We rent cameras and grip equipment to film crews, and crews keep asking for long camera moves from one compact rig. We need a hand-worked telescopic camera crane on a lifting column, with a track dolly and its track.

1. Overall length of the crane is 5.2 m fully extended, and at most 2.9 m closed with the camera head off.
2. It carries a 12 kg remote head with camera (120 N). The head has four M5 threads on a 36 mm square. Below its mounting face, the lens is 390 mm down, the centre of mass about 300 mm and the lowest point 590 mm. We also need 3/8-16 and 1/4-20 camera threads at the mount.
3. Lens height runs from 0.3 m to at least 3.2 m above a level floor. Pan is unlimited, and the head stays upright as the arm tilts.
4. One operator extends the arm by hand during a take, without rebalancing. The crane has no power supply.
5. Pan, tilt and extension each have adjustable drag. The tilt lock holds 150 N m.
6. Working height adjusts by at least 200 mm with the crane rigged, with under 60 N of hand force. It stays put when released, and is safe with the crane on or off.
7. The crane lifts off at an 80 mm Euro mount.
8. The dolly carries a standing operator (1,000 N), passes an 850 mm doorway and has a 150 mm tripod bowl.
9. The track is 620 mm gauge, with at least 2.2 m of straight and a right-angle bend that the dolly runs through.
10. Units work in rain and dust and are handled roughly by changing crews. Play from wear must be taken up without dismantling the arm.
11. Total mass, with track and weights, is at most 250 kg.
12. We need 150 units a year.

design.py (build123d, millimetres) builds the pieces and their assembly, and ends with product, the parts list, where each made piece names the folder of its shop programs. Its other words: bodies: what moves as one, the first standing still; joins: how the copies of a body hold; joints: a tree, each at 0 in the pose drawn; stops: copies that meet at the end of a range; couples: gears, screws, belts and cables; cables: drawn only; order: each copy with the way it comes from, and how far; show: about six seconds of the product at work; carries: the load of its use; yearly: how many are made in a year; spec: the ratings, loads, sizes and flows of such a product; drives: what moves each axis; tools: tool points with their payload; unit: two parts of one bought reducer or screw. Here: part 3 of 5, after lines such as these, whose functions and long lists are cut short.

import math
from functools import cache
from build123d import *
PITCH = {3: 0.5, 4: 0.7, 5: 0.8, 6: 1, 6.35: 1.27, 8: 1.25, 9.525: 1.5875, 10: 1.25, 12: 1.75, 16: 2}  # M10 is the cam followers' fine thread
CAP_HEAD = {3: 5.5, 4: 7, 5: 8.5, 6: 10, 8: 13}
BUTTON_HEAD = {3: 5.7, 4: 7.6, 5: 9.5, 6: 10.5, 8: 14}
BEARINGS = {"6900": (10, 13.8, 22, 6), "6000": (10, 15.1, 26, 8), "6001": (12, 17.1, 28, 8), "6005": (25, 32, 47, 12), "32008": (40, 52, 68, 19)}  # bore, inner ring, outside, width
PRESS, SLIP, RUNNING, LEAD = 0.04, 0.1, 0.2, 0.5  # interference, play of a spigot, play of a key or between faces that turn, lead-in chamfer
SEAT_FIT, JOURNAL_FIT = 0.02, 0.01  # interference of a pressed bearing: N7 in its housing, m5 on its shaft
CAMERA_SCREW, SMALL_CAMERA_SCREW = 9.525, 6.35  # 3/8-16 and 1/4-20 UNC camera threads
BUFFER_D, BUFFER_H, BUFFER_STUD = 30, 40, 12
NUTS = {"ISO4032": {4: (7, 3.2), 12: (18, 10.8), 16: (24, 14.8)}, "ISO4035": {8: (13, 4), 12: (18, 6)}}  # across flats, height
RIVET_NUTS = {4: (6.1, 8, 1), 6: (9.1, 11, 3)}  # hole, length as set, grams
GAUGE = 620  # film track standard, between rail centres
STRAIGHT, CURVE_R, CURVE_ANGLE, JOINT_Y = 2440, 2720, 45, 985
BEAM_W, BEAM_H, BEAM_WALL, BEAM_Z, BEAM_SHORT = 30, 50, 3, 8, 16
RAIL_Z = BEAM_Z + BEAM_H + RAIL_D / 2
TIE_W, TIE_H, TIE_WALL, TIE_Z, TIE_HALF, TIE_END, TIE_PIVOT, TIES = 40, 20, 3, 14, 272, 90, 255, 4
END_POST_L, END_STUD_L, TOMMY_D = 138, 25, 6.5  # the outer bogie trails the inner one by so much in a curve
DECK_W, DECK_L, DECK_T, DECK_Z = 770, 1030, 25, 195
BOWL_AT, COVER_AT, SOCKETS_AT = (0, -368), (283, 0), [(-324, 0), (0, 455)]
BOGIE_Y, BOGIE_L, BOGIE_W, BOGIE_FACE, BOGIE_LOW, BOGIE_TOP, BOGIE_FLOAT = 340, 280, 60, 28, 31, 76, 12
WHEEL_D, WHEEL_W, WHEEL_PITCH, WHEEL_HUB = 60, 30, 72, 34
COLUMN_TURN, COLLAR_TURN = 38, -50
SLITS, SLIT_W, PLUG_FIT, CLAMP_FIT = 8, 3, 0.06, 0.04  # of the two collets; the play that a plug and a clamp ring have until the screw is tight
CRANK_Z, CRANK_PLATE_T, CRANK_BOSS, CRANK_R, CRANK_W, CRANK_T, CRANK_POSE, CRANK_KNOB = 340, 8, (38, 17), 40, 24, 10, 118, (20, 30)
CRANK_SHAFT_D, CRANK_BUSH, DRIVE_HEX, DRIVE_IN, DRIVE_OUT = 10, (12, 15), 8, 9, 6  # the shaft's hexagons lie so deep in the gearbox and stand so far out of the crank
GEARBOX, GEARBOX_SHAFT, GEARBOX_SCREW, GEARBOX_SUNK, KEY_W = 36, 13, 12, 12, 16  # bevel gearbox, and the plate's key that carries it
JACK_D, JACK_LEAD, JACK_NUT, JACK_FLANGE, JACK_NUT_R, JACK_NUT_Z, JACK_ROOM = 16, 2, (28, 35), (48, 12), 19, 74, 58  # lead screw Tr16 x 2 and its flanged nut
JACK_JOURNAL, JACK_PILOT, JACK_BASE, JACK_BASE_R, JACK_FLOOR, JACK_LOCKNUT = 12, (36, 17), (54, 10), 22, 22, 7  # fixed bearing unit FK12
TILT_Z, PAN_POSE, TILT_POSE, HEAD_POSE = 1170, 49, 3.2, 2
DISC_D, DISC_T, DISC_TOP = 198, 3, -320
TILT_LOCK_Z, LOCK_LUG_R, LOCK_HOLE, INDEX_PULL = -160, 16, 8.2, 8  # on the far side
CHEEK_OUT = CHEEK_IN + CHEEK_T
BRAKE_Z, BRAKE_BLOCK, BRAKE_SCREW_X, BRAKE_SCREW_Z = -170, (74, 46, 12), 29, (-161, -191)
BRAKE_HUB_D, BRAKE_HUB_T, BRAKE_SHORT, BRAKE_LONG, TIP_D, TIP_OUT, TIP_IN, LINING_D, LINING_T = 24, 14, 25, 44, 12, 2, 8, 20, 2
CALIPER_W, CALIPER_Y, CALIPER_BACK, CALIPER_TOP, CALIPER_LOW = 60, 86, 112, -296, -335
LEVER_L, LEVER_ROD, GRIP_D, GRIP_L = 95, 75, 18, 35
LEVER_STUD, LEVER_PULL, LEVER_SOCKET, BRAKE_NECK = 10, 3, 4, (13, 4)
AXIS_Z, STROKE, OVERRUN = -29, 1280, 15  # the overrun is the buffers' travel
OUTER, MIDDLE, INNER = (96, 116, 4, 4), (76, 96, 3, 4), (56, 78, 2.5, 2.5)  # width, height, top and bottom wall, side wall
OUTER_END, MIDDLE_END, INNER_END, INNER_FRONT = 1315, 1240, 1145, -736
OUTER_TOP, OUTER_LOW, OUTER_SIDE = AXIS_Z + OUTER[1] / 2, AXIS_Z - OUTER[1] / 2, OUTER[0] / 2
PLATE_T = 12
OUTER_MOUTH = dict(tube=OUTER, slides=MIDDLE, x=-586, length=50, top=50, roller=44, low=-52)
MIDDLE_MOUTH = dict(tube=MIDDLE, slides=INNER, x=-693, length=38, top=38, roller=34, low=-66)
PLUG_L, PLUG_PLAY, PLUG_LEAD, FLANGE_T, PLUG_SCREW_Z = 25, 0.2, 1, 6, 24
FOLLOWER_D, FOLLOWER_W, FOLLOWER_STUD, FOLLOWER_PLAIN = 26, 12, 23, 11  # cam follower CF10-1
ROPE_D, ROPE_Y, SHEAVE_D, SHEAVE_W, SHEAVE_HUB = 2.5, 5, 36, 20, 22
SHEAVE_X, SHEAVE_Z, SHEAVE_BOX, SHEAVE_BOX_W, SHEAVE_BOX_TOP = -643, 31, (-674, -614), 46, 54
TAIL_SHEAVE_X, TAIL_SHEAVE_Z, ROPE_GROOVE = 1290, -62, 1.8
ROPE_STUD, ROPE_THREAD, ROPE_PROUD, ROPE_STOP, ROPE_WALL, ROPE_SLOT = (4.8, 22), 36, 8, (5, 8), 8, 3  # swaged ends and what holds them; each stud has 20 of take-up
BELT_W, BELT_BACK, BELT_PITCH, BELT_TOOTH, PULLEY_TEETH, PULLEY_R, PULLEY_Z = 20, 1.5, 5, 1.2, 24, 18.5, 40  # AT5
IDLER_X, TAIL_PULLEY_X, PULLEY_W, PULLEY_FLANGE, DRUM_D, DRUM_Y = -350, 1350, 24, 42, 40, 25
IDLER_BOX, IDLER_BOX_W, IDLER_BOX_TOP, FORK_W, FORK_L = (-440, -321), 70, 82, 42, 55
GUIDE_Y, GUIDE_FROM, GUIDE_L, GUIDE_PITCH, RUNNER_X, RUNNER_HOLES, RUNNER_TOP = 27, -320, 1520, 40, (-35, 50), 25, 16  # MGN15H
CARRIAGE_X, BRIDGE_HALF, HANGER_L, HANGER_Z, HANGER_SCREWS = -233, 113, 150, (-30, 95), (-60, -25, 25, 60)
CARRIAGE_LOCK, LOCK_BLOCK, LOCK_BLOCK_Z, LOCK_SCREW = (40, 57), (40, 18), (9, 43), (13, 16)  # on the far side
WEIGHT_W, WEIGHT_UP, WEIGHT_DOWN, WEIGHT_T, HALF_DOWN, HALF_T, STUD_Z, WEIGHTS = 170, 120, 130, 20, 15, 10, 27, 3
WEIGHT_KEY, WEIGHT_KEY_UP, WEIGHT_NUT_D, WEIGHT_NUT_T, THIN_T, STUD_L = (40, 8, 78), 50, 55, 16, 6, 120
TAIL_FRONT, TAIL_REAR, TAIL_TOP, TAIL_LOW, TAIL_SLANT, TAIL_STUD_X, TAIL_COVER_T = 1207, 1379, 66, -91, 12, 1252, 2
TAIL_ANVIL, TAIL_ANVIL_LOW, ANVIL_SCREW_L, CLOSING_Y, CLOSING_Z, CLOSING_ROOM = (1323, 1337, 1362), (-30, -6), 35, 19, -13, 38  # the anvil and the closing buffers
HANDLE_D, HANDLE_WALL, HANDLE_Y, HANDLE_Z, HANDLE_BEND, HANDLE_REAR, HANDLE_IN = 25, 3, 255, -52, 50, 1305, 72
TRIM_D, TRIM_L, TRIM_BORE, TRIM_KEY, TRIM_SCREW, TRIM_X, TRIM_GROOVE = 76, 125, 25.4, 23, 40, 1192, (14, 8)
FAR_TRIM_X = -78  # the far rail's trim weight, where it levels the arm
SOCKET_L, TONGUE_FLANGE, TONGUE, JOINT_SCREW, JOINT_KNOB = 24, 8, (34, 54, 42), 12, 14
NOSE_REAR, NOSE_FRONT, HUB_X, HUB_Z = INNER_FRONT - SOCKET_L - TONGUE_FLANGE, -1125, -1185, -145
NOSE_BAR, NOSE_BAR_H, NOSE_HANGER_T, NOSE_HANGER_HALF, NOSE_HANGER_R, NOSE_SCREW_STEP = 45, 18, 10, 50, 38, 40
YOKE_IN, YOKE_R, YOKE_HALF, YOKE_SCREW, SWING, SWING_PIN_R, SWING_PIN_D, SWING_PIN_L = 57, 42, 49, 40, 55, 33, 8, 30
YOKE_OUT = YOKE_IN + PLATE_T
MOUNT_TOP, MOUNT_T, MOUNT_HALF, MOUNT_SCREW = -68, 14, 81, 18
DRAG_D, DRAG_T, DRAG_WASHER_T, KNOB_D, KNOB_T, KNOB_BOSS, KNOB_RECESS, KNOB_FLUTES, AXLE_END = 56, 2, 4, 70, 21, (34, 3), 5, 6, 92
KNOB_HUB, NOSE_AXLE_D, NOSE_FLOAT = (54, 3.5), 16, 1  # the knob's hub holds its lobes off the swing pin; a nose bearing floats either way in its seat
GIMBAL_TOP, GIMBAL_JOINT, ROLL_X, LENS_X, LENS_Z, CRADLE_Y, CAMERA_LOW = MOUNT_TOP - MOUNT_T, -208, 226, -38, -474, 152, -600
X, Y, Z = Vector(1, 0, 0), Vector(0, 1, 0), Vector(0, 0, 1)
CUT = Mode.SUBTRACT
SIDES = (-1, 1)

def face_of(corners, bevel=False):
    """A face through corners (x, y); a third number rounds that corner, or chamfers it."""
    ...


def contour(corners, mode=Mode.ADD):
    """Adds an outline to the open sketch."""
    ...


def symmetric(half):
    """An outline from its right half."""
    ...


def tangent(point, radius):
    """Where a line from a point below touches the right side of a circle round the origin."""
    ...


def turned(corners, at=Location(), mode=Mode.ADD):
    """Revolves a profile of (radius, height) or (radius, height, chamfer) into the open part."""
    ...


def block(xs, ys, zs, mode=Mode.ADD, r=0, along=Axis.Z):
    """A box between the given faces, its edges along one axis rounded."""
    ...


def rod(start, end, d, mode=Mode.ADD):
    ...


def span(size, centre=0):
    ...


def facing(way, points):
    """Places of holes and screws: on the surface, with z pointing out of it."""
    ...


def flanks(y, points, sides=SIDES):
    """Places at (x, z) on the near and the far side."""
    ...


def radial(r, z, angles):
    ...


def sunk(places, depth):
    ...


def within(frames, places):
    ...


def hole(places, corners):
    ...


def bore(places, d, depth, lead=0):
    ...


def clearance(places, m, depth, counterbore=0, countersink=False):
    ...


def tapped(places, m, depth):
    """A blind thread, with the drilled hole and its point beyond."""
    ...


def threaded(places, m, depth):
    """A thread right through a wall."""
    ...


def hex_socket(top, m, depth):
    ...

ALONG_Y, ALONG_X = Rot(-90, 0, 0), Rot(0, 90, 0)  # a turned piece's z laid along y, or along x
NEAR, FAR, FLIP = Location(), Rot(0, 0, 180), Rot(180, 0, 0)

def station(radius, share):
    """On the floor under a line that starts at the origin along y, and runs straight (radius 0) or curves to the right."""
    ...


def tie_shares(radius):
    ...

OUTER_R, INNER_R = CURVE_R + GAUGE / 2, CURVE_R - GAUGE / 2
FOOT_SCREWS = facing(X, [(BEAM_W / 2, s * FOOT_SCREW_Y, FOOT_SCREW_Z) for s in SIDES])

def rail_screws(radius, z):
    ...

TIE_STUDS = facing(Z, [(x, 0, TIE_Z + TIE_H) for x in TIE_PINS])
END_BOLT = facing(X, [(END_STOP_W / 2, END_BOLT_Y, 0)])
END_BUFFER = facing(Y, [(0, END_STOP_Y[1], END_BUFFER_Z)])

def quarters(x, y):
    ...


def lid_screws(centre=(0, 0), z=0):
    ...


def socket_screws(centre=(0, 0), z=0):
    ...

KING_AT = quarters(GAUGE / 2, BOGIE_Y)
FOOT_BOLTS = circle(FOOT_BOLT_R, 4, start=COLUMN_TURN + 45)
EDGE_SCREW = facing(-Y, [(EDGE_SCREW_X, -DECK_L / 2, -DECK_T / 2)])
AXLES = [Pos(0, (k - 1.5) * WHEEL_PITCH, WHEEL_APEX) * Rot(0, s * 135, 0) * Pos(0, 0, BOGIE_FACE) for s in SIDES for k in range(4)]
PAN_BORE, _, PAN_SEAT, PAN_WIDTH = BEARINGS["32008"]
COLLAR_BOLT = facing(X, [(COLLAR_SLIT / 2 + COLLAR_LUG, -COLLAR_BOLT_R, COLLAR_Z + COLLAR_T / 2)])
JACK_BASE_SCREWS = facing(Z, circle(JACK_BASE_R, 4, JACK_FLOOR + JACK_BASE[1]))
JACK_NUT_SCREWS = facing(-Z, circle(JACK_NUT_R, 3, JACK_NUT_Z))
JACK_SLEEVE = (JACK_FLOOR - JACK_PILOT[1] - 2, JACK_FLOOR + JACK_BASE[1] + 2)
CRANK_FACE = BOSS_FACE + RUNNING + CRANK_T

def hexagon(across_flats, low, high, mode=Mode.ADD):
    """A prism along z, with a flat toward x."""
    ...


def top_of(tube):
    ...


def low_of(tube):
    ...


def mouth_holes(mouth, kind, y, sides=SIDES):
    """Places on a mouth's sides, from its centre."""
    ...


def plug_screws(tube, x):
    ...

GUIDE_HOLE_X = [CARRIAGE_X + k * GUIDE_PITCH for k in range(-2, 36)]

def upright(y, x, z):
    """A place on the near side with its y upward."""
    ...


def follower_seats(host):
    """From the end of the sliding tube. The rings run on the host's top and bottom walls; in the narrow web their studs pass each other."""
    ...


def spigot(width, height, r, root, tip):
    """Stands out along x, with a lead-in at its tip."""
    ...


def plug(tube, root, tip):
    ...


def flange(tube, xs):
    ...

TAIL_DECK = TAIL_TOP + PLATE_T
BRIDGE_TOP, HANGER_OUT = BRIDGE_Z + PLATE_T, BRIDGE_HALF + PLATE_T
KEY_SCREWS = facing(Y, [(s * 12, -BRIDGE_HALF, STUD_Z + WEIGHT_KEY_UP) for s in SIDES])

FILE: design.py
@cache
def make_weight_key():
    """Keeps the plates from turning on their stud."""
    width, thick, length = WEIGHT_KEY
    with BuildPart() as p:
        block(span(width), (-HANGER_OUT - length, -HANGER_OUT), span(thick, STUD_Z + WEIGHT_KEY_UP))
        tapped(sunk(KEY_SCREWS, PLATE_T), 4, 10)
    return p.part


def weight(down, thick, slot):
    with BuildPart() as p:
        with BuildSketch():
            contour(symmetric([(WEIGHT_W / 2, -down, 10), (WEIGHT_W / 2, WEIGHT_UP, 10)]))
            Circle(8.25, mode=CUT)
            with Locations((0, WEIGHT_KEY_UP)):
                SlotOverall(slot, max(thick, WEIGHT_KEY[1] + 2), mode=CUT)
        extrude(amount=thick)
    return p.part


@cache
def make_weight():
    return weight(WEIGHT_DOWN, WEIGHT_T, WEIGHT_KEY[0] + 3)


@cache
def make_half_weight():
    return weight(HALF_DOWN, HALF_T, WEIGHT_KEY[0] + 8)


@cache
def make_thin_weight():
    """The pair lies on the tail, and goes onto the carriage for the full payload."""
    return weight(HALF_DOWN, THIN_T, WEIGHT_KEY[0] + 8)


NUT_GRIP = facing(X, [(WEIGHT_NUT_D / 2, 0, WEIGHT_NUT_T / 2 - 1)])


@cache
def make_weight_nut():
    with BuildPart() as p:
        turned([(8, 0), (WEIGHT_NUT_D / 2, 0, 1), (WEIGHT_NUT_D / 2, WEIGHT_NUT_T, 5), (8, WEIGHT_NUT_T)])
        tapped(NUT_GRIP, 6, 11)
    return p.part


# ================================================================ nose
JOINT_FACE = INNER_FRONT - SOCKET_L
JOINT_LOCK = facing(Z, [(JOINT_FACE + JOINT_KNOB - 2, 0, top_of(INNER))])
NOSE_BAR_TOP = low_of(INNER) + NOSE_BAR_H
NOSE_BOLTS = [(k * NOSE_SCREW_STEP, low_of(INNER) + NOSE_BAR_H / 2 - HUB_Z) for k in (-1, 0, 1)]
HANGER_FACE = NOSE_BAR + NOSE_HANGER_T
NOSE_BORE, _, NOSE_SEAT, NOSE_WIDTH = BEARINGS["6001"]
YOKE_SCREWS = facing(-Z, [(x, y, GIMBAL_TOP) for x, y in quarters(YOKE_SCREW, (YOKE_IN + YOKE_OUT) / 2)])
GIMBAL_SCREWS = facing(Z, [(x, y, MOUNT_TOP) for x, y in quarters(MOUNT_SCREW, MOUNT_SCREW)])


@cache
def make_joint_socket():
    width, height, length = TONGUE
    with BuildPart() as p:
        flange(INNER, (JOINT_FACE, INNER_FRONT))
        plug(INNER, INNER_FRONT, INNER_FRONT + PLUG_L)
        block((JOINT_FACE, JOINT_FACE + length + 1), span(width), span(height, AXIS_Z), CUT, 7, Axis.X)
        threaded(sunk(plug_screws(INNER, INNER_FRONT + JOINT_SCREW), INNER[2]), 5, INNER[0] / 2 - 8)
        clearance(JOINT_LOCK, 6, INNER[1] / 2)
    return p.part


@cache
def make_joint_tongue():
    width, height, length = TONGUE
    with BuildPart() as p:
        plug(INNER, NOSE_REAR, NOSE_REAR - PLUG_L)
        flange(INNER, (NOSE_REAR, JOINT_FACE))
        spigot(width - SLIP, height - SLIP, 7, JOINT_FACE, JOINT_FACE + length)
        tapped(sunk(plug_screws(INNER, NOSE_REAR - JOINT_SCREW), INNER[2] + PLUG_PLAY), 5, 10)
        tapped(sunk(JOINT_LOCK, (INNER[1] - height + SLIP) / 2), 6, 16)
    return p.part


@cache
def make_nose_block():
    """The windowed bracket; x from the nose hub."""
    rear, top, low, tip = NOSE_FRONT - HUB_X, top_of(INNER), low_of(INNER), -NOSE_HANGER_HALF
    with BuildPart() as p:
        with BuildSketch(Plane.XZ):
            contour([(tip, low), (rear, low), (rear, top), (26, top, 8), (tip, NOSE_BAR_TOP + 3, 3)])
            contour([(*c, 4.5) for c in ((-36, -43), (26, -43), (0, -17))], CUT)
            contour([(*c, 4.5) for c in ((6, -13), (27, 2), (46, 2), (46, -33), (34, -41))], CUT)
        extrude(amount=INNER[0] / 2, both=True)
        block((tip, NOSE_HANGER_HALF), span(2 * NOSE_BAR), (low, NOSE_BAR_TOP))
        plug(INNER, rear, rear + PLUG_L)
        tapped(sunk(plug_screws(INNER, rear + JOINT_SCREW), INNER[2] + PLUG_PLAY), 5, 10)
        tapped(flanks(NOSE_BAR, [(x, z + HUB_Z) for x, z in NOSE_BOLTS]), 5, 14)
    return p.part

@cache
def make_nose_hanger():
    knee = (NOSE_HANGER_HALF, 36)
    touch = tangent((knee[0], -knee[1]), NOSE_HANGER_R)
    with BuildPart() as p:
        with BuildSketch(Plane.XZ.offset(NOSE_BAR)):
            contour(symmetric([(touch[0], -touch[1]), (*knee, 30), (NOSE_HANGER_HALF, NOSE_BAR_TOP - HUB_Z, 4)]))
            Circle(NOSE_HANGER_R)
            for s in SIDES:
                contour([(s * x, z, 4) for x, z in ((9, 52), (37, 41), (37, 76), (9, 76))], CUT)
        extrude(amount=NOSE_HANGER_T)
        bore(flanks(HANGER_FACE, [(0, 0)], [-1]), NOSE_AXLE_D, NOSE_HANGER_T)
        bore(flanks(HANGER_FACE, [(0, SWING_PIN_R)], [-1]), SWING_PIN_D - SEAT_FIT, NOSE_HANGER_T)
        clearance(flanks(HANGER_FACE, NOSE_BOLTS, [-1]), 5, NOSE_HANGER_T, counterbore=5)
    return p.part


@cache
def make_nose_axle():
    """Pressed through the hanger from inside. M12 for the knob."""
    r, journal, thread, seat, shoulder = 6, (NOSE_BORE + JOURNAL_FIT) / 2, YOKE_OUT, (NOSE_AXLE_D + PRESS) / 2, YOKE_IN + NOSE_FLOAT
    with BuildPart() as p:
        turned([(0, NOSE_BAR - 4), (12, NOSE_BAR - 4, LEAD), (12, NOSE_BAR), (seat, NOSE_BAR), (seat, shoulder, LEAD), (journal, shoulder), (journal, thread - 2.5), (r - 1.2, thread - 2.5),
                (r - 1.2, thread + 0.5), (r, thread + 0.5), (r, AXLE_END, 1), (0, AXLE_END)])
        tapped(facing(Z, [(0, 0, AXLE_END)]), 5, 11)
    return p.part


@cache
def make_yoke_plate():
    knee = (YOKE_HALF, -32)
    with BuildPart() as p:
        with BuildSketch(Plane.XZ.offset(YOKE_IN)):
            contour(symmetric([(YOKE_HALF, MOUNT_TOP), (*knee, 60), tangent(knee, YOKE_R)]))
            Circle(YOKE_R)
            SlotArc(Edge.make_circle(SWING_PIN_R, start_angle=90 - SWING + 0.2, end_angle=90 + SWING - 0.2), SWING_PIN_D + 0.25, mode=CUT)
        extrude(amount=PLATE_T)
        inside = facing(Y, [(0, -YOKE_IN, 0)])
        bore(inside, NOSE_SEAT, NOSE_WIDTH + 2 * NOSE_FLOAT, 0.3)
        bore(inside, NOSE_SEAT - 6, PLATE_T)
        tapped(sunk(YOKE_SCREWS[::2], MOUNT_T), 6, 14)
    return p.part


@cache
def make_thrust_disc():
    """Takes the knob's force from the yoke into the hanger, past the bearing, and is the second friction face."""
    return sleeve(NOSE_AXLE_D + 0.2, DRAG_D, HANGER_FACE, YOKE_IN)


@cache
def make_drag_disc():
    with BuildPart() as p:
        with BuildSketch():
            Circle(DRAG_D / 2)
            Circle(NOSE_BORE / 2 + 0.2, mode=CUT)
        extrude(amount=DRAG_T)
    return p.part


@cache
def make_drag_washer():
    """Its tab sits on the swing pin, so that the swinging yoke can't turn the knob."""
    with BuildPart() as p:
        with BuildSketch():
            Circle(DRAG_D / 2)
            with Locations((0, SWING_PIN_R / 2)):
                SlotCenterToCenter(SWING_PIN_R, 2 * SWING_PIN_D, rotation=90)
            Circle(NOSE_BORE / 2 + 0.2, mode=CUT)
            with Locations((0, SWING_PIN_R)):
                Circle(SWING_PIN_D / 2 + 0.4, mode=CUT)
        extrude(amount=DRAG_WASHER_T)
    return p.part


@cache
def make_drag_knob():
    (hub_d, hub), (boss_d, boss) = KNOB_HUB, KNOB_BOSS
    with BuildPart() as p:
        with BuildSketch(Plane.XY.offset(hub)) as rim:
            Circle(KNOB_D / 2)
            with PolarLocations(KNOB_D / 2 + 6, KNOB_FLUTES):
                Circle(12, mode=CUT)
            fillet(rim.vertices(), 3)
        extrude(amount=KNOB_T - boss - hub)
        rod((0, 0, 0), (0, 0, hub), hub_d)
        rod((0, 0, hub), (0, 0, KNOB_T), boss_d)
        bore(facing(Z, [(0, 0, KNOB_T)]), 18, KNOB_RECESS)
        threaded(facing(Z, [(0, 0, KNOB_T)]), 12, KNOB_T)
    return p.part


@cache
def make_mount_plate():
    with BuildPart() as p:
        with BuildSketch(Plane.XY.offset(GIMBAL_TOP)):
            contour(symmetric([(YOKE_HALF + 2, -YOKE_OUT, 4), (MOUNT_HALF, -38, 4), (MOUNT_HALF, 38, 4), (YOKE_HALF + 2, YOKE_OUT, 4)]))
        extrude(amount=MOUNT_T)
        clearance(YOKE_SCREWS, 6, MOUNT_T)
        clearance(GIMBAL_SCREWS, 5, MOUNT_T, counterbore=6)
        threaded(facing(Z, [(x, 0, MOUNT_TOP) for x in (-55, 0, 55)]), CAMERA_SCREW, MOUNT_T)  # 3/8-16 UNC camera thread
        threaded(facing(Z, [(x, y, MOUNT_TOP) for x, y in quarters(55, 24)]), SMALL_CAMERA_SCREW, MOUNT_T)  # 1/4-20 UNC camera thread
    return p.part


# ================================================================ standard parts
def shank(m, length):
    return [(m / 2, -length, 0.1 * m), (0, -length)]


@cache
def standard(name):
    """A standard part, modelled simply to its sizes."""
    kind, size = name.split()
    m, length = ([float(v) for v in size.lstrip("M").split("x")] + [0])[:2]
    with BuildPart() as p:
        if kind == "ISO4762":
            turned([(0, m), (CAP_HEAD[m] / 2, m, 0.08 * m), (CAP_HEAD[m] / 2, 0), (m / 2, 0), *shank(m, length)])
            hex_socket(m, m, 0.55 * m)
        elif kind == "ISO7380":
            r = BUTTON_HEAD[m] / 2
            turned([(0, 0.55 * m), (0.55 * r, 0.55 * m), (0.9 * r, 0.24 * m), (r, 0.08 * m), (r, 0), (m / 2, 0), *shank(m, length)])
            hex_socket(0.55 * m, 0.75 * m, 0.35 * m)
        elif kind == "ISO10642":
            turned([(0, 0), (1.12 * m, 0), (m / 2, -0.62 * m), *shank(m, length)])
            hex_socket(0, 0.75 * m, 0.38 * m)
        elif kind in ("ISO4026", "ROD"):
            turned([(0, 0), (m / 2, 0), *shank(m, length)])
            if kind == "ISO4026":
                hex_socket(0, 0.6 * m, 0.39 * m)
        elif kind in NUTS:
            with BuildSketch():
                RegularPolygon(NUTS[kind][m][0] / 2, 6, major_radius=False)
                Circle(m / 2, mode=CUT)
            extrude(amount=NUTS[kind][m][1])
        elif kind == "ISO2338":
            turned([(0, 0), (m / 2, 0, 0.1 * m), (m / 2, length, 0.1 * m), (0, length)])
    return p.part


@cache
def sleeve(inside, outside, low, high):
    with BuildPart() as p:
        turned([(inside / 2, low), (outside / 2, low), (outside / 2, high), (inside / 2, high)])
    return p.part


def rivet_nut(m):
    """Flush-headed, as set; the fold behind the wall is left out."""
    return sleeve(m, RIVET_NUTS[m][0], -RIVET_NUTS[m][1], 0)


def inner_ring(number):
    inside, ring, _, width = BEARINGS[number]
    return sleeve(inside, ring, 0, width)


def outer_ring(number):
    _, ring, outside, width = BEARINGS[number]
    return sleeve(ring + 0.1, outside, 0, width)


def taper_race():
    _, ring, _, width = BEARINGS["32008"]
    return (ring / 2 + 3, 0), (ring / 2 - 2, width)


@cache
def make_pan_bearing_inner_ring():
    """The cone with its rollers, large end down."""
    with BuildPart() as p:
        turned([(PAN_BORE / 2, 0), *taper_race(), (PAN_BORE / 2, PAN_WIDTH)])
    return p.part


@cache
def make_pan_bearing_outer_ring():
    with BuildPart() as p:
        turned([(PAN_SEAT / 2, 0), *((r + 0.02, z) for r, z in taper_race()), (PAN_SEAT / 2, PAN_WIDTH)])
    return p.part


@cache
def shoulder_screw(d, length, m, thread, head_d, head):
    """ISO 7379; the origin is at the shoulder's foot."""
    with BuildPart() as p:
        turned([(0, length + head), (head_d / 2, length + head, 0.6), (head_d / 2, length), (d / 2, length), (d / 2, 0), (m / 2, 0), *shank(m, thread)])
        hex_socket(length + head, m * 0.7, head / 2)
    return p.part


# ================================================================ bought units
@cache
def make_track_buckle():
    with BuildPart() as p:
        rod((0, -TIE_END + 7, 8), (0, TIE_END - 7, 8), 7)
        rod((0, -45, 8), (0, 45, 8), 15)
        for s in SIDES:
            turned([(4.15, 0), (9, 0), (9, 15.5), (4.15, 15.5)], Pos(0, s * TIE_END, 0))
            add(Pos(0, s * TIE_END, 0) * Rot(0, 0, -s * 20) * Solid.make_box(12, 8.3, 15.5, Plane((0, -4.15, 0))), mode=CUT)
    return p.part


@cache
def make_track_wheel():
    low, r = (WHEEL_HUB - WHEEL_W) / 2 + 1, WHEEL_D / 2
    with BuildPart() as p:
        with BuildSketch(Plane.XZ):
            contour([(6.05, low), (r, low, 5), (r, low + WHEEL_W, 5), (17, low + WHEEL_W), (12, low + WHEEL_W - 3), (6.05, low + WHEEL_W - 3)])
        revolve(axis=Axis.Z)
    return p.part


@cache
def make_clamp_lever():
    with BuildPart() as p:
        turned([(0, 26), (8, 26, 2), (9, 8), (7, 8), (7, 0), (4, 0), *shank(8, 40)])
        with BuildSketch(Plane.XZ):
            contour([(0, 14), (66, 30, 2), (66, 37, 2), (0, 25)])
        extrude(amount=6, both=True)
    return p.part


@cache
def make_index_body():
    with BuildPart() as p:
        turned([(4.05, -24), (6, -24), (6, 0), (9, 0), (9, 8, 1), (4.05, 8)])
    return p.part


@cache
def make_index_pin():
    with BuildPart() as p:
        turned([(0, -32), (4, -32, LEAD), (4, 8), (6, 8), (7, 15), (12, 18), (12, 25, 3), (0, 25)])
    return p.part


@cache
def make_buffer():
    with BuildPart() as p:
        turned([(0, BUFFER_H), (BUFFER_D / 2, BUFFER_H), (BUFFER_D / 2, 0), (4, 0), *shank(8, BUFFER_STUD)])
    return p.part


JACK_END, JACK_SHOULDER = JACK_SLEEVE[0] - JACK_LOCKNUT - 2, CRANK_Z - GEARBOX / 2 - RUNNING


@cache
def make_lead_screw():
    """With its ends machined for the bearing, its locknut and the gearbox; the thread is left plain."""
    r, shoulder = JACK_JOURNAL / 2, JACK_SLEEVE[1]
    with BuildPart() as p:
        turned([(0, JACK_END), (r, JACK_END, LEAD), (r, shoulder), (JACK_D / 2, shoulder), (JACK_D / 2, JACK_SHOULDER, 1), (0, JACK_SHOULDER)])
        hexagon(DRIVE_HEX - PLUG_FIT, JACK_SHOULDER, CRANK_Z + GEARBOX / 2)
    return p.part


@cache
def make_lead_nut():
    (d, length), (flange_d, thick), r = JACK_NUT, JACK_FLANGE, (JACK_D + SLIP) / 2
    with BuildPart() as p:
        turned([(r, 0), (flange_d / 2, 0), (flange_d / 2, thick), ((d - SLIP) / 2, thick), ((d - SLIP) / 2, length, LEAD), (r, length)], Pos(0, 0, JACK_NUT_Z))
        clearance(JACK_NUT_SCREWS, 5, thick)
    return p.part


@cache
def make_jack_bearing_housing():
    (pilot_d, pilot), (flange_d, thick), r = JACK_PILOT, JACK_BASE, JACK_JOURNAL / 2 + 3.6
    with BuildPart() as p:
        turned([(r, -pilot), (pilot_d / 2 - 0.01, -pilot, LEAD), (pilot_d / 2 - 0.01, 0), (flange_d / 2, 0), (flange_d / 2, thick), (r, thick)], Pos(0, 0, JACK_FLOOR))
        clearance(JACK_BASE_SCREWS, 4, thick, counterbore=4)
    return p.part


@cache
def make_jack_locknut():
    with BuildPart() as p:
        hexagon(18, 0, JACK_LOCKNUT)
        bore(facing(-Z, [(0, 0, 0)]), JACK_JOURNAL, JACK_LOCKNUT)
    return p.part


GEARBOX_THREAD = [(0, -GEARBOX / 2 + depth, GEARBOX_SCREW) for depth in (0, 10)]


@cache
def make_gearbox_case():
    with BuildPart() as p:
        block(span(GEARBOX), span(GEARBOX), span(GEARBOX), r=3)
        rod((0, 0, -GEARBOX / 2), (0, 0, GEARBOX / 2), GEARBOX_SHAFT + SLIP, CUT)
        rod((0, 0, 0), (0, -GEARBOX / 2, 0), GEARBOX_SHAFT - 1 + SLIP, CUT)
        rod(*GEARBOX_THREAD, 4, CUT)
    return p.part


@cache
def hollow_shaft(d, low, high):
    """One of the gearbox's two shafts; its bevel wheel is left out."""
    with BuildPart() as p:
        rod((0, 0, low), (0, 0, high), d)
        hexagon(DRIVE_HEX, low, high, CUT)
    return p.part


@cache
def make_knob_pin():
    length = CRANK_KNOB[1]
    with BuildPart() as p:
        turned([(0, length), (5.5, length, LEAD), (5.5, length - 4), (4, length - 4), (4, 0), (3, 0), *shank(6, CRANK_T - 1)])
        hex_socket(length, 4.5, 3)
    return p.part


@cache
def make_crank_knob():
    r, length = CRANK_KNOB[0] / 2, CRANK_KNOB[1]
    with BuildPart() as p:
        turned([(4.05, 0.5), (r - 2, 0.5), (r, length, 2), (5.7, length), (5.7, length - 4.2), (4.05, length - 4.2)])
    return p.part


LEVER_ARM = facing(X, [(BRAKE_HUB_D / 2, 0, BRAKE_HUB_T / 2)])
LEVER_CORE, LEVER_HEAD = BRAKE_HUB_T / 2, BRAKE_HUB_T - 3


@cache
def make_lever_insert():
    """The serrated core with its stud, and the centre screw that keeps the hub's spring."""
    r = BRAKE_NECK[0] / 2
    with BuildPart() as p:
        turned([(0, BRAKE_HUB_T), (4.5, BRAKE_HUB_T, 0.5), (4.5, LEVER_HEAD), (3, LEVER_HEAD), (3, LEVER_CORE), (r, LEVER_CORE), (r, 0), (4, 0), *shank(8, LEVER_STUD)])
        hex_socket(BRAKE_HUB_T, 4, 2)
    return p.part


@cache
def make_lever_hub():
    r, floor = BRAKE_NECK[0] / 2 + 0.05, LEVER_HEAD - LEVER_PULL
    with BuildPart() as p:
        turned([(r, 0), (BRAKE_HUB_D / 2, 0), (BRAKE_HUB_D / 2, BRAKE_HUB_T, 1), (4.6, BRAKE_HUB_T), (4.6, floor), (3.05, floor), (3.05, LEVER_CORE), (r, LEVER_CORE)])
        bore(LEVER_ARM, 10, LEVER_SOCKET)
    return p.part


@cache
def make_drum_screw():
    """The origin is at its pad."""
    with BuildPart() as p:
        turned([(0, ANVIL_SCREW_L), (6, ANVIL_SCREW_L, 1), (6, 2, 1), (4, 2), (4, 0), (0, 0)])
        hex_socket(ANVIL_SCREW_L, 7.5, 5)
    return p.part


@cache
def make_lever_rod():
    with BuildPart() as p:
        turned([(0, LEVER_ROD), (5, LEVER_ROD), (5, -LEVER_SOCKET), (0, -LEVER_SOCKET)])
    return p.part


@cache
def make_lever_grip():
    with BuildPart() as p:
        with BuildSketch(Plane.XZ):
            contour([(0, LEVER_ROD), (5, LEVER_ROD), (5, LEVER_L - GRIP_L), (GRIP_D / 2 - 2, LEVER_L - GRIP_L), (GRIP_D / 2, LEVER_L, 5), (0, LEVER_L)])
        revolve(axis=Axis.Z)
    return p.part


@cache
def make_nut_grip():
    with BuildPart() as p:
        turned([(0, 36), (7, 36, 2), (6, 0), (3, 0), *shank(6, 9)])
    return p.part


@cache
def wing_screw(length):
    with BuildPart() as p:
        turned([(0, 10), (4.5, 10), (6, 0), (3, 0), *shank(6, length)])
        with BuildSketch(Plane.XZ):
            contour(symmetric([(4, 6), (13, 10, 2), (13, 19, 3), (4, 16), (0, 15)]))
        extrude(amount=2, both=True)
    return p.part


@cache
def make_follower_stud():
    with BuildPart() as p:
        turned([(0, FOLLOWER_W + 1.2), (7, FOLLOWER_W + 1.2), (7, 0), (5, 0), *shank(10, FOLLOWER_STUD)])
        hex_socket(FOLLOWER_W + 1.2, 5, 5)
    return p.part


@cache
def make_sheave():
    r, root, half = SHEAVE_D / 2 + 1.6, (SHEAVE_D - ROPE_D) / 2, SHEAVE_W / 2
    grooves = [c for y in (-ROPE_Y, ROPE_Y) for c in ((r, y - 2.2), (root, y - 1.3), (root, y + 1.3), (r, y + 2.2))]
    with BuildPart() as p:
        turned([(5.05, -half), (r, -half), *grooves, (r, half), (5.05, half)])
    return p.part


PULLEY_SET = facing(X, [(PULLEY_R, 0, 0)])


@cache
def belt_pulley(inside):
    with BuildPart() as p:
        with BuildSketch():
            Circle(PULLEY_R)
            with PolarLocations(PULLEY_R, PULLEY_TEETH):
                Rectangle(2 * BELT_TOOTH, 2.8, mode=CUT)
            Circle(inside / 2, mode=CUT)
        extrude(amount=SHEAVE_HUB / 2 - (0.5 if inside < 12 else 0), both=True)
    return p.part


@cache
def make_tail_pulley():
    with BuildPart() as p:
        add(belt_pulley(12))
        for s in SIDES:
            add(sleeve(12, PULLEY_FLANGE, *span(1, s * (PULLEY_W - 1) / 2)))
        threaded(PULLEY_SET, 4, PULLEY_R)
    return p.part


@cache
def make_belt():
    """An open length, whose ends meet in the carriage's two clamps."""
    under, notch = PULLEY_Z + PULLEY_R, BELT_TOOTH / 2
    comb = [(x + k * BELT_PITCH / 2, under + side * notch) for x in range(IDLER_BOX[1], TAIL_FRONT, BELT_PITCH) for k, side in ((0, -1), (0, 1), (1, 1), (1, -1))]
    with BuildPart() as p:
        with BuildSketch(Plane.XZ.offset(-BELT_W / 2)):
            with Locations(((IDLER_X + TAIL_PULLEY_X) / 2, PULLEY_Z)):
                SlotCenterToCenter(TAIL_PULLEY_X - IDLER_X, 2 * (PULLEY_R + BELT_BACK))
                SlotCenterToCenter(TAIL_PULLEY_X - IDLER_X, 2 * PULLEY_R, mode=CUT)
            contour([(comb[0][0], PULLEY_Z), *comb, (comb[-1][0], PULLEY_Z)], CUT)
        extrude(amount=BELT_W)
    return p.part


@cache
def make_rope_stud():
    """The origin is in the face that its nut bears on."""
    (d, length), end = ROPE_STUD, ROPE_PROUD - ROPE_THREAD
    with BuildPart() as p:
        turned([(0, ROPE_PROUD), (2, ROPE_PROUD, 0.4), (2, end), (d / 2, end), (d / 2, end - length, LEAD), (0, end - length)])
    return p.part


@cache
def make_guide_rail():
    with BuildPart() as p:
        block((GUIDE_FROM, GUIDE_FROM + GUIDE_L), span(15), (0, 10))
        for s in SIDES:
            block((GUIDE_FROM, GUIDE_FROM + GUIDE_L), (s * 6.3, s * 7.5), (5.5, 8), CUT)
        hole(facing(Z, [(x, 0, 10) for x in GUIDE_HOLE_X]), [(3, 0), (3, -4.5), (1.75, -4.5), (1.75, -10)])
    return p.part


RUNNER_THREADS = [(x, y, RUNNER_TOP) for x, y in quarters(RUNNER_HOLES / 2, RUNNER_HOLES / 2)]


@cache
def make_guide_runner():
    with BuildPart() as p:
        block(span(59), span(32), (4, RUNNER_TOP))
        block(span(59), span(15.1), (4, 10.02), CUT)
        for s in SIDES:
            block(span(59), (s * 6.35, s * 7.6), (5.55, 7.95))
        bore(facing(Z, RUNNER_THREADS), 3, 4)
    return p.part


# ================================================================ gimbal and camera, from the nose hub
GIMBAL_THREADS = [(x, y, GIMBAL_TOP) for x, y in quarters(MOUNT_SCREW, MOUNT_SCREW)]
CAMERA_THREADS = [(LENS_X + x, 0, CAMERA_LOW) for x in (-40, 25)]
CAMERA_SCREWS = sunk(facing(-Z, CAMERA_THREADS), -16)


def side_outline(corners, width, y=0, edge=0, mode=Mode.ADD):
    """A body from its outline seen from the side, with chamfered flanks."""
    body = Solid.extrude(Plane.XZ.offset(width / 2 - y) * face_of(corners), (0, width, 0))
    add(body.chamfer(edge, None, body.faces().filter_by(Axis.Y).edges()) if edge else body, mode=mode)


def rounded_box(xs, ys, zs, r):
    box = Solid.make_box(*(abs(b - a) for a, b in (xs, ys, zs)), Plane((min(xs), min(ys), min(zs))))
    add(box.fillet(r, box.edges()))


def marks(xs, zs, width, height, y, depth=0.5, sides=SIDES):
    """Rows of slots sunk into the flanks: ticks, vents and seams."""
    add([Solid.make_box(width, 2 * depth, height, Plane((x - width / 2, s * y - depth, z - height / 2))) for s in sides for x in xs for z in zs], mode=CUT)


@cache
def make_gimbal_base():
    with BuildPart() as p:
        block(span(56), span(56), (-116, GIMBAL_TOP), r=6)
        turned([(15.1, GIMBAL_JOINT + 1), (52, GIMBAL_JOINT + 1, 3), (52, -192), (59, -190), (59, -156), (52, -142), (40, -124), (38, -114), (0, -114), (0, -190), (15.1, -190)])
        side_outline([(-54, -168, 6), (56, -168, 6), (56, -134, 8), (30, -128), (22, -116), (-22, -116), (-30, -128), (-54, -140, 8)], 92, edge=3)
        block((-72, -50), span(60), (-192, -140), r=5, along=Axis.X)
        for s in SIDES:
            for x in (-36, 38):  # power and bus sockets
                rod((x, s * 40, -148), (x, s * 52, -148), 17)
                rod((x, s * 48, -148), (x, s * 52, -148), 9, CUT)
        rod((-10, -26, -96), (-10, -40, -96), 15)  # quick release
        block((-8, 12), (-38, -33), (-96, -88))
        bore(radial(59, -176, (-140, -40, 40, 140)), 5, 1.5)  # housing screws
        bore(facing(Z, GIMBAL_THREADS), 5, 12)
    return p.part


@cache
def make_gimbal_battery():
    with BuildPart() as p:
        rounded_box((-205, -72), span(92), (-205, -107), 8)
        for s in SIDES:
            side_outline([(-192, -128, 3), (-135, -128, 3), (-185, -190, 3)], 4, s * 46, mode=CUT)
            side_outline([(-165, -192, 3), (-114, -130, 3), (-110, -192, 3)], 4, s * 46, mode=CUT)
            block((-92, -90), (s * 44.5, s * 47), (-205, -107), CUT)
            block((-176, -160), (s * 12, s * 34), (-108, -102), r=3)
            block((-106, -94), (s * 12, s * 34), (-108, -104), r=3)
        marks([-148], [-118], 114, 1, 46, 1)  # lid
        marks([-99], range(-158, -140, 6), 3, 3, 46)  # charge lamps
        bore(flanks(46, [(-99, -173)]), 8, 1)  # their button
    return p.part


@cache
def make_gimbal_pan_arm():
    with BuildPart() as p:
        side_outline([(-92, -242), (172, -242, 14), (234, -358, 24), (234, -440), (263, -440), (263, -354, 6), (277, -337, 3), (219, -215, 10), (130, -219), (-92, -221)], 42, edge=2.5)
        side_outline([(228, -240, 2), (233, -238, 2), (274, -323, 2), (268, -326, 2)], 48)  # screen
        rounded_box((-48, 42), span(58), (-247, -212), 4)
        turned([(0, -214), (44, -214), (44, GIMBAL_JOINT), (15, GIMBAL_JOINT), (15, -190), (0, -190)])
        rod((-107, 0, -231), (-90, 0, -231), 23)
        turned([(15.1, 0), (43, 0, 3), (43, 52, 3), (36, 52), (36, 60, 2), (0, 60), (0, 18), (15.1, 18)], Pos(ROLL_X, 0, LENS_Z) * ALONG_X)
        rod((ROLL_X, 0, LENS_Z), (ROLL_X + 18, 0, LENS_Z), 30.2, CUT)
        turned([(42, 44), (44, 44), (44, 45), (42, 45)], Pos(ROLL_X, 0, LENS_Z) * ALONG_X, CUT)  # the motor cap's seam
        block((-21, -9), (-33, -28), (-241, -220), r=2, along=Axis.Y)  # clamp lever
        marks([*range(-85, -50, 10), *range(45, 130, 10)], [-226], 1, 4, 21)  # balance scale
        marks([234], range(-420, -365, 12), 8, 5, 21, 3)  # finger grooves
        bore(flanks(24, [(258, -297), (264, -310)]), 4, 1)  # buttons
    return p.part


@cache
def make_gimbal_roll_frame():
    out, inside = CRADLE_Y + 42, CRADLE_Y + 12
    with BuildPart() as p:
        with BuildSketch(Plane.XY.offset(LENS_Z - 18)):
            half = [(LENS_X, out), (172, out, 20), (ROLL_X - 3, 95, 30)]
            back = [(ROLL_X - 25, 85, 20), (155, inside, 12), (LENS_X, inside)]
            contour(half + [(c[0], -c[1], *c[2:]) for c in half[::-1]] + [(c[0], -c[1], *c[2:]) for c in back[::-1]] + back)
        extrude(amount=36)
        turned([(0, -24), (34, -24, 4), (34, -1), (15, -1), (15, 18), (0, 18)], Pos(ROLL_X, 0, LENS_Z) * ALONG_X)
        for s in SIDES:
            rounded_box((42, 100), (s * (inside - 4), s * (out + 4)), span(44, LENS_Z), 3)
            turned([(12.1, CRADLE_Y + 1), (41, CRADLE_Y + 1, 2), (41, out + 10, 4), (27, out + 10), (26, out + 8), (23, out + 8), (22, out + 12), (0, out + 12), (0, CRADLE_Y + 16), (12.1, CRADLE_Y + 16)],
                   Pos(LENS_X, 0, LENS_Z) * Rot(-s * 90, 0, 0))
            rod((LENS_X, s * CRADLE_Y, LENS_Z), (LENS_X, s * (CRADLE_Y + 16), LENS_Z), 24.2, CUT)
        bore(flanks(out + 10, [(LENS_X + x, LENS_Z + z) for x, z in quarters(23, 23)]), 4, 1.5)  # the motor caps' screws
        bore(flanks(out + 4, [(59, LENS_Z + 14), (78, LENS_Z + 14)]), 4, 1.5)
        marks(range(10, 40, 5), [LENS_Z - 5, LENS_Z + 5], 1, 4, out)  # balance scale
    return p.part


@cache
def make_gimbal_cradle():
    with BuildPart() as p:
        block(span(32, LENS_X - 7), span(2 * CRADLE_Y - 20), (CAMERA_LOW - 40, CAMERA_LOW - 16), r=5, along=Axis.Y)
        block((LENS_X - 86, LENS_X + 44), span(70), (CAMERA_LOW - 16, CAMERA_LOW), r=6)
        for s in SIDES:
            foot = LENS_X - 9
            side_outline([(foot - 18, CAMERA_LOW - 52, 4), (foot + 18, CAMERA_LOW - 52, 4), (LENS_X + 23, -362, 4), (LENS_X - 13, -362, 4)], 24, s * (CRADLE_Y - 12), 2)
            block(span(5, LENS_X - 4), (s * (CRADLE_Y - 2), s * CRADLE_Y), (-580, -522), CUT)
            rod((foot, s * (CRADLE_Y - 12), CAMERA_LOW - 50), (foot, s * (CRADLE_Y - 12), CAMERA_LOW - 68), 17)
            rod((LENS_X, s * (CRADLE_Y - 4), LENS_Z), (LENS_X, s * (CRADLE_Y + 16), LENS_Z), 24)
            rod((LENS_X - 56, s * 55, CAMERA_LOW - 32), (LENS_X + 46, s * 55, CAMERA_LOW - 32), 14)
            rod((LENS_X + 34, s * 55, CAMERA_LOW - 32), (LENS_X + 46, s * 55, CAMERA_LOW - 32), 17)
            block(span(12, LENS_X - 8), (s * (CRADLE_Y - 2), s * (CRADLE_Y + 2)), span(9, CAMERA_LOW), r=2, along=Axis.Y)  # clamp lever
        marks([LENS_X - 14, LENS_X + 6], range(-580, -530, 10), 4, 1, CRADLE_Y)  # balance scale
        clearance(CAMERA_SCREWS, CAMERA_SCREW, 16)
    return p.part


@cache
def make_camera_body():
    with BuildPart() as p:
        side_outline([(-150, -548, 6), (62, -548, 6), (62, -386, 10), (-20, -386, 6), (-28, -390), (-138, -390, 10), (-150, -410, 6)], 146, edge=3)
        side_outline([(-130, -392), (-146, -356, 3), (-176, -352, 3), (-176, -334, 5), (-150, -328, 5), (-10, -334, 6), (10, -372, 4), (0, -392), (-16, -392), (-10, -372, 4), (-22, -352, 4),
                      (-126, -352, 4), (-114, -392)], 26)  # top handle
        rod((-162, -10, -356), (-162, -34, -356), 36)  # monitor clamp
        rod((-156, 0, -462), (-148, 0, -462), 70)
        for s in SIDES:
            block((-100, -58), (s * 72, s * 75), (-440, -404), r=3, along=Axis.Y)
            rod((14, s * 70, -432), (14, s * 77, -432), 62)
        for x in (-126, -112):
            for z in range(-500, -410, 18):
                rod((x, -72, z), (x, -75, z), 8)
        rod((-146, -70, -440), (-146, -80, -440), 16)
        for x, z in ((-95, -451), (-82, -451), (-69, -451), (-92, -482), (-79, -482), (42, -400)):
            rod((x, -72, z), (x, -75, z), 7)
        block((-66, -32), (16, 46), (-391, -362), r=3)  # receiver
        marks([-79], range(-434, -408, 5), 34, 2, 75, 1.5)  # vents
        marks([-82], [-399], 124, 1, 73, 1)  # top plate
    return p.part


@cache
def make_camera_lens():
    with BuildPart() as p:
        turned([(0, -282), (36, -282), (38, -288), (43, -288, 1), (43, -264), (41, -263), (41, -258), (42.5, -257), (42.5, -226), (41, -226), (41, -224), (42.5, -224), (42.5, -200, 2), (36, -196), (36, -168), (33, -156), (0, -156)], Pos(0, 0, -462) * ALONG_X)
        side_outline([(-262, -408, 3), (-240, -388, 3), (-204, -426), (-232, -444)], 30, -22)  # focus motor
        rod((-228, -22, -408), (-176, -22, -370), 11)
        bore(flanks(37, [(-243, -405), (-233, -414), (-223, -423)], [-1]), 6, 4)
    return p.part


@cache
def make_camera_battery():
    with BuildPart() as p:
        side_outline([(94, -484, 6), (164, -478, 6), (148, -374, 8), (122, -358, 8), (78, -358, 5)], 92, edge=3)
        side_outline([(62, -440), (90, -456), (82, -384), (62, -388)], 70)
        rod((90, 0, -360), (90, 0, -344), 16)
        marks([128], range(-474, -414, 5), 40, 2, 46, 1)  # ribs
        bore(flanks(46, [(110, -402)]), 7, 1)  # test button
    return p.part


@cache
def make_camera_plate():
    with BuildPart() as p:
        side_outline([(-186, CAMERA_LOW, 3), (-60, CAMERA_LOW), (20, CAMERA_LOW), (40, -592), (102, -590, 3), (96, -568, 3), (62, -562), (62, -548), (-150, -548), (-150, -560), (-186, -562, 3)], 84)
        for s in SIDES:
            rod((-188, s * 30, -536), (-152, s * 30, -536), 24)
            block((-170, -152), span(20, s * 30), (-564, -540))
        rod((-120, -40, -566), (-120, -62, -566), 32)  # rosette
        bore(flanks(62, [(-120, -566)], [-1]), 6, 8)
        bore(flanks(62, [(x - 120, z - 566) for x, z in quarters(7, 7)], [-1]), 4, 2)
        for x, z in ((-153, -572), (85, -578)):  # clamp levers
            rod((x, -40, z), (x, -52, z), 8)
            block((x - 3, x + 16), (-52, -48), span(6, z), r=2, along=Axis.Y)
        bore(facing(-Z, CAMERA_THREADS), CAMERA_SCREW, 14)
    return p.part


@cache
def make_camera_screw():
    with BuildPart() as p:
        turned([(0, 6), (8, 6, 1), (8, 0), (CAMERA_SCREW / 2, 0), *shank(CAMERA_SCREW, 25.4)])
        hex_socket(6, 6, 4)
    return p.part


# ================================================================ where everything stands
DECK = Pos(0, 0, DECK_Z)
COLUMN = DECK * Rot(0, 0, COLUMN_TURN)
COLLAR = COLUMN * Rot(0, 0, COLLAR_TURN)
POST = Pos(0, 0, TILT_Z) * Rot(0, 0, COLUMN_TURN)
FULCRUM = Pos(0, 0, TILT_Z) * Rot(0, 0, PAN_POSE)
ARM = FULCRUM * Rot(0, TILT_POSE, 0)
CARRIAGE = ARM * Pos(CARRIAGE_X, 0, 0)
NOSE = ARM * Pos(HUB_X, 0, HUB_Z)
HEAD = NOSE * Rot(0, -TILT_POSE - HEAD_POSE, 0)
OUTER_COLLAR, MIDDLE_COLLAR = (ARM * Pos(mouth["x"], 0, 0) for mouth in (OUTER_MOUTH, MIDDLE_MOUTH))
MIDDLE_TAIL, INNER_TAIL = ARM * Pos(MIDDLE_END, 0, 0), ARM * Pos(INNER_END, 0, 0)
BOTH = [NEAR, FAR]

SECTIONS = [(Pos(0, JOINT_Y - STRAIGHT, 0), 0), (Pos(0, JOINT_Y, 0), CURVE_R), (Pos(0, JOINT_Y, 0) * station(CURVE_R, 1), CURVE_R)]
LEFT, RIGHT = Pos(-GAUGE / 2, 0, 0), Pos(GAUGE / 2, 0, 0)
STRAIGHTS, OUTER_CURVES, INNER_CURVES = within(SECTIONS[0][0], [LEFT, RIGHT]), [at * LEFT for at, _ in SECTIONS[1:]], [at * RIGHT for at, _ in SECTIONS[1:]]
TIE_AT = [at * station(radius, share) for at, radius in SECTIONS for share in tie_shares(radius)]
JOINT_TIES = [k for k in range(1, len(TIE_AT) - 1) if k % TIES in (0, TIES - 1)]
FEET = within(TIE_AT, [LEFT * FAR, RIGHT])
SAG = [0.1 * (k >= 2 * TIES) for k in range(len(FEET))]  # of a curved beam, over a foot's length
JOINTS = [at for at, _ in SECTIONS[1:]]
TRACK_ENDS = within([SECTIONS[0][0], SECTIONS[2][0] * station(CURVE_R, 1) * FAR], [Pos(0, 0, RAIL_Z) * side for side in (LEFT, RIGHT)])
BOGIES = [Pos(x, y, RAIL_Z) for x, y in KING_AT]
WHEELS = within(BOGIES, AXLES)
BRAKES = [FULCRUM * Pos(0, -CALIPER_Y, DISC_TOP + TIP_OUT + BRAKE_SHORT) * Rot(0, 0, 187),
          ARM * Pos(TAIL_PULLEY_X, -DRUM_Y, PULLEY_Z + DRUM_D / 2 + TIP_OUT + BRAKE_SHORT) * Rot(0, 0, -40),
          FULCRUM * upright(OUTER_SIDE + TIP_OUT + BRAKE_LONG, 0, BRAKE_Z) * Rot(0, 0, -10)]
BRAKE_BODIES = ["pan brake", "tail brake", "tilt brake"]
LEVER_BODIES = ["pan lever", "tail lever", "tilt lever"]
LEVERS = within(BRAKES, LEVER_ARM)
LOCK_SEATS = [FULCRUM * FAR * upright(CHEEK_OUT, 0, TILT_LOCK_Z), CARRIAGE * Pos(*CARRIAGE_LOCK, BRIDGE_TOP)]
LOCKS = [at * Pos(0, 0, NUTS[kind][12][1]) for at, kind in zip(LOCK_SEATS, ("ISO4035", "ISO4032"))]

CLAMP_LEVER = COLLAR * Pos(COLLAR_BOLT[0].position) * ALONG_X * Rot(0, 0, -72)
GEARS = COLUMN * Pos(0, 0, CRANK_Z)
CRANK = GEARS * upright(0, 0, 0) * Rot(0, 0, CRANK_POSE)
KNOB = CRANK * Pos(CRANK_R, 0, CRANK_FACE)
MOUTHS = [(OUTER_MOUTH, OUTER_COLLAR, "arm", "outer"), (MIDDLE_MOUTH, MIDDLE_COLLAR, "middle", "middle")]
FOLLOWERS = within(MIDDLE_TAIL, follower_seats(OUTER)) + within(INNER_TAIL, follower_seats(MIDDLE))
SHEAVES = within(ARM, [Pos(SHEAVE_X, 0, SHEAVE_Z) * ALONG_Y, Pos(TAIL_SHEAVE_X, 0, TAIL_SHEAVE_Z) * ALONG_Y])
IDLER, TAIL_PULLEY = (ARM * Pos(x, 0, PULLEY_Z) * ALONG_Y for x in (IDLER_X, TAIL_PULLEY_X))
HANDLE_SOCKETS = within([OUTER_COLLAR, ARM * Pos(HANDLE_REAR, 0, 0)], BOTH)
TRIMS = [ARM * at * Pos(0, -HANDLE_Y, HANDLE_Z) * Rot(50, 0, 0) for at in (Pos(TRIM_X, 0, 0), Pos(FAR_TRIM_X, 0, 0) * FAR)]
STACKS = within(within(CARRIAGE, BOTH), [upright(HANGER_OUT, 0, STUD_Z)])
TAIL_STACK = ARM * Pos(TAIL_STUD_X, 0, TAIL_DECK) * FAR
STACK_T = WEIGHTS * WEIGHT_T
WEIGHT_NUTS = [*sunk(STACKS, -STACK_T - HALF_T), TAIL_STACK * Pos(0, 0, WEIGHT_T + 2 * THIN_T) * Rot(0, 0, 160)]
NOSE_AXES = within(within(NOSE, BOTH), [upright(0, 0, 0)])

ALU, ALU_PROFILE, ALU_SHEET = "aluminium 6061-T6", "aluminium 6063-T6", "aluminium 5052-H32"
STEEL, SHAFT, STAINLESS, STAINLESS_BAR, ACETAL = "mild steel S235", "steel C45", "stainless steel 304", "stainless steel 303", "acetal (POM)"
STAINLESS_SHAFT, BRASS = "stainless steel 420", "brass C360"
BLACK, CHARCOAL, DARK, GREY = (f"{colour} anodised aluminium" for colour in ("#1b1b1d", "#3a3a3c", "#45463f", "#7a786e"))
BRIGHT, ZINC, POLISHED, PLASTIC, RUBBER = "aluminium", "zinc steel", "stainless steel", "#1e1e20 plastic", "black rubber"
AT, BODY, PIECES = {}, {}, {}


def fitted(name, body, places, **words):
    """Enters a piece's copies: their places, and the body of all or of each."""
    AT[name], PIECES[name] = places, words
    BODY[name] = [body] * len(places) if isinstance(body, str) else body


def made(name, body, places, material=ALU, finish=BLACK, **words):
    fitted(name, body, places, folder=name.lower().replace(" ", "_"), material=material, finish=finish, **words)


def bought(name, body, places, what, finish=POLISHED, **words):
    fitted(name, body, places, bought=what, finish=finish, **words)


def bearing(name, inner_body, outer_body, places, number, what=None, **words):
    bought(f"{name} inner ring", inner_body, places, what or f"BEARING {number}", **words)
    bought(f"{name} outer ring", outer_body, places, what or f"BEARING {number}", **words)


def thread(d, start, end, male=True, pitch=0):
    """Between two heights on the piece's axis, or between two points."""
    start, end = ((0, 0, v) if isinstance(v, (int, float)) else v for v in (start, end))
    return {"male": male, "d": d, "pitch": pitch or PITCH[d], "from": list(start), "to": list(end)}


def nut_threads(d, points, depth):
    return [thread(d, (x, y, z), (x, y, z - depth), False) for x, y, z in points]


def rivet_nuts(name, body, places, m):
    bought(name, body, places, f"rivet nut M{m} with a flush head", material="stainless steel", grams=RIVET_NUTS[m][2], threads=[thread(m, 0, -RIVET_NUTS[m][1], False)])


def buffers(name, body, places, kind="rubber", material="rubber NR"):
    bought(name, body, places, f"{kind} buffer {BUFFER_D} x {BUFFER_H}, its M8 stud cut to {BUFFER_STUD}", RUBBER, material=material, grams=45, threads=[thread(8, 0, -BUFFER_STUD)])


def numbered(name, count):
    return [f"{name} {k + 1}" for k in range(count)]


def times(count, *bodies):
    return [body for body in bodies for _ in range(count)]


def between(a, b):
    """Level and halfway from one place to another, with y along the way."""
    return Location(Plane((a.position + b.position) / 2, x_dir=(b.position - a.position).cross(Z), z_dir=Z))


def at_tails(places):
    return within(MIDDLE_TAIL, places(OUTER)) + within(INNER_TAIL, places(MIDDLE))


def at_mouths(kind, depth=0, sides=SIDES):
    return [at for mouth, frame, *_ in MOUTHS for at in within(frame, mouth_holes(mouth, kind, mouth["tube"][0] / 2 + PLATE_T - depth, sides))]


# track
made("Tie foot", "track", [at * Pos(-sag * (k % 2 == 0), 0, 0) for k, (at, sag) in enumerate(zip(FEET, SAG))], ALU_PROFILE, DARK)
made("Straight beam", "track", [STRAIGHTS[0] * station(0, 1) * FAR, STRAIGHTS[1]], ALU_PROFILE, DARK)
made("Outer curve beam", "track", OUTER_CURVES, ALU_PROFILE, DARK)
made("Inner curve beam", "track", INNER_CURVES, ALU_PROFILE, DARK)
made("Straight rail", "track", STRAIGHTS, STAINLESS, POLISHED)
made("Outer curve rail", "track", OUTER_CURVES, STAINLESS, POLISHED)
made("Inner curve rail", "track", INNER_CURVES, STAINLESS, POLISHED)
made("Rail cone", "track", within(JOINTS, [Pos(0, 0, RAIL_Z) * side * ALONG_Y for side in (LEFT, RIGHT)]), finish=BRIGHT)
made("Tie", "track", [at for k, at in enumerate(TIE_AT) if k not in JOINT_TIES], ALU_PROFILE, DARK)
made("End tie", "track", [TIE_AT[k] for k in JOINT_TIES], ALU_PROFILE, DARK)
made("End stop", "track", TRACK_ENDS)
bought("Foot screw", "track", [at for k, (foot, sag) in enumerate(zip(FEET, SAG)) for at in sunk(within(foot, FOOT_SCREWS), -sag * 0.6 * (k % 2))], "ISO7380 M6x45")
bought("Foot sleeve", "track", AT["Foot screw"], "spacer sleeve 10 x 6.4 x 27", material="stainless steel", grams=10)
bought("Rail screw", "track", [at for frames, radius in ((STRAIGHTS, 0), (OUTER_CURVES, OUTER_R), (INNER_CURVES, INNER_R)) for at in within(frames, rail_screws(radius, BEAM_Z + BEAM_H - BEAM_WALL))], "ISO4762 M6x14")
rivet_nuts("Rail nut", "track", sunk(AT["Rail screw"], BEAM_WALL), 6)
bought("Tie screw", "track", within(AT["Tie foot"], [Pos(TIE_PIVOT - GAUGE / 2, 0, TIE_Z)]), "shoulder screw ISO 7379 10 x 20, M8", "blackened steel", material="steel", grams=25, threads=[thread(8, 0, -13)])
bought("Track buckle", "track", [between(*(TIE_AT[k] * TIE_STUDS[1] for k in pair)) for pair in (JOINT_TIES[:2], JOINT_TIES[2:])], "turnbuckle M8 with two hooks, 180 mm", ZINC, material="steel", grams=150)
bought("Tie stud", "track", within(AT["End tie"], TIE_STUDS), "shoulder screw ISO 7379 8 x 16, M6", material="steel", grams=15, threads=[thread(6, 0, -11)])
rivet_nuts("Tie nut", "track", AT["Tie stud"], 6)
bought("End stop screw", "track", within(TRACK_ENDS, END_BOLT), "ISO4762 M6x50")
*END_SEATS, POST_SEAT = within(TRACK_ENDS, END_BUFFER)
bought("End post stud", "track", sunk([POST_SEAT], BUFFER_STUD - 1 - END_STUD_L), f"ROD M8x{END_STUD_L}")
made("End post", "track", sunk([POST_SEAT], -END_POST_L / 2))
buffers("End buffer", "track", END_SEATS + sunk([POST_SEAT], -END_POST_L))

# dolly
WHEEL_NAME = "skate wheel 60 x 30, 90 A, with two 608-2RS bearings and spacers"
made("Bogie bar", numbered("bogie", 4), BOGIES, ALU_PROFILE)
bought("Wheel hub", times(8, *numbered("bogie", 4)), WHEELS, WHEEL_NAME, material="steel", grams=22)
bought("Track wheel", numbered("wheel", len(WHEELS)), WHEELS, WHEEL_NAME, "#2a2a2c plastic", material="polyurethane", grams=95)
bought("Wheel screw", BODY["Wheel hub"], sunk(WHEELS, -WHEEL_HUB), "ISO7380 M8x50", "blackened steel")
made("Thrust pad", numbered("bogie", 4), sunk(BOGIES, -BOGIE_TOP), ACETAL, PLASTIC)
bought("King pin", numbered("bogie", 4), sunk(BOGIES, -BOGIE_TOP), "shoulder screw ISO 7379 16 x 30, M12", "blackened steel", material="steel", grams=95, threads=[thread(12, 0, -18)])
made("Deck", "dolly", [DECK], finish="#85878a anodised aluminium", inside=BLACK)
made("Bowl", "dolly", [DECK * Pos(BOWL_AT)], finish=BRIGHT)
made("Deck cover", "dolly", [DECK * Pos(COVER_AT)], finish=CHARCOAL)
made("Deck socket", "dolly", [DECK * Pos(at) for at in SOCKETS_AT], finish=CHARCOAL)
bought("Deck screw", "dolly", within(AT["Bowl"] + AT["Deck cover"], lid_screws()) + within(AT["Deck socket"], socket_screws()), "ISO10642 M5x12")
bought("Edge screw", "dolly", within(DECK, EDGE_SCREW), "ISO7380 M6x12")

# column
made("Column foot", "dolly", [COLUMN], finish=GREY)
bought("Column bolt", "dolly", within(DECK, facing(-Z, [(x, y, -DECK_T) for x, y, _ in FOOT_BOLTS])), "ISO4762 M8x30")
made("Column tube", "dolly", [COLUMN], ALU_PROFILE, GREY)
made("Foot clamp", "dolly", [COLUMN], finish=GREY)
made("Socket clamp", "lift", [COLUMN])
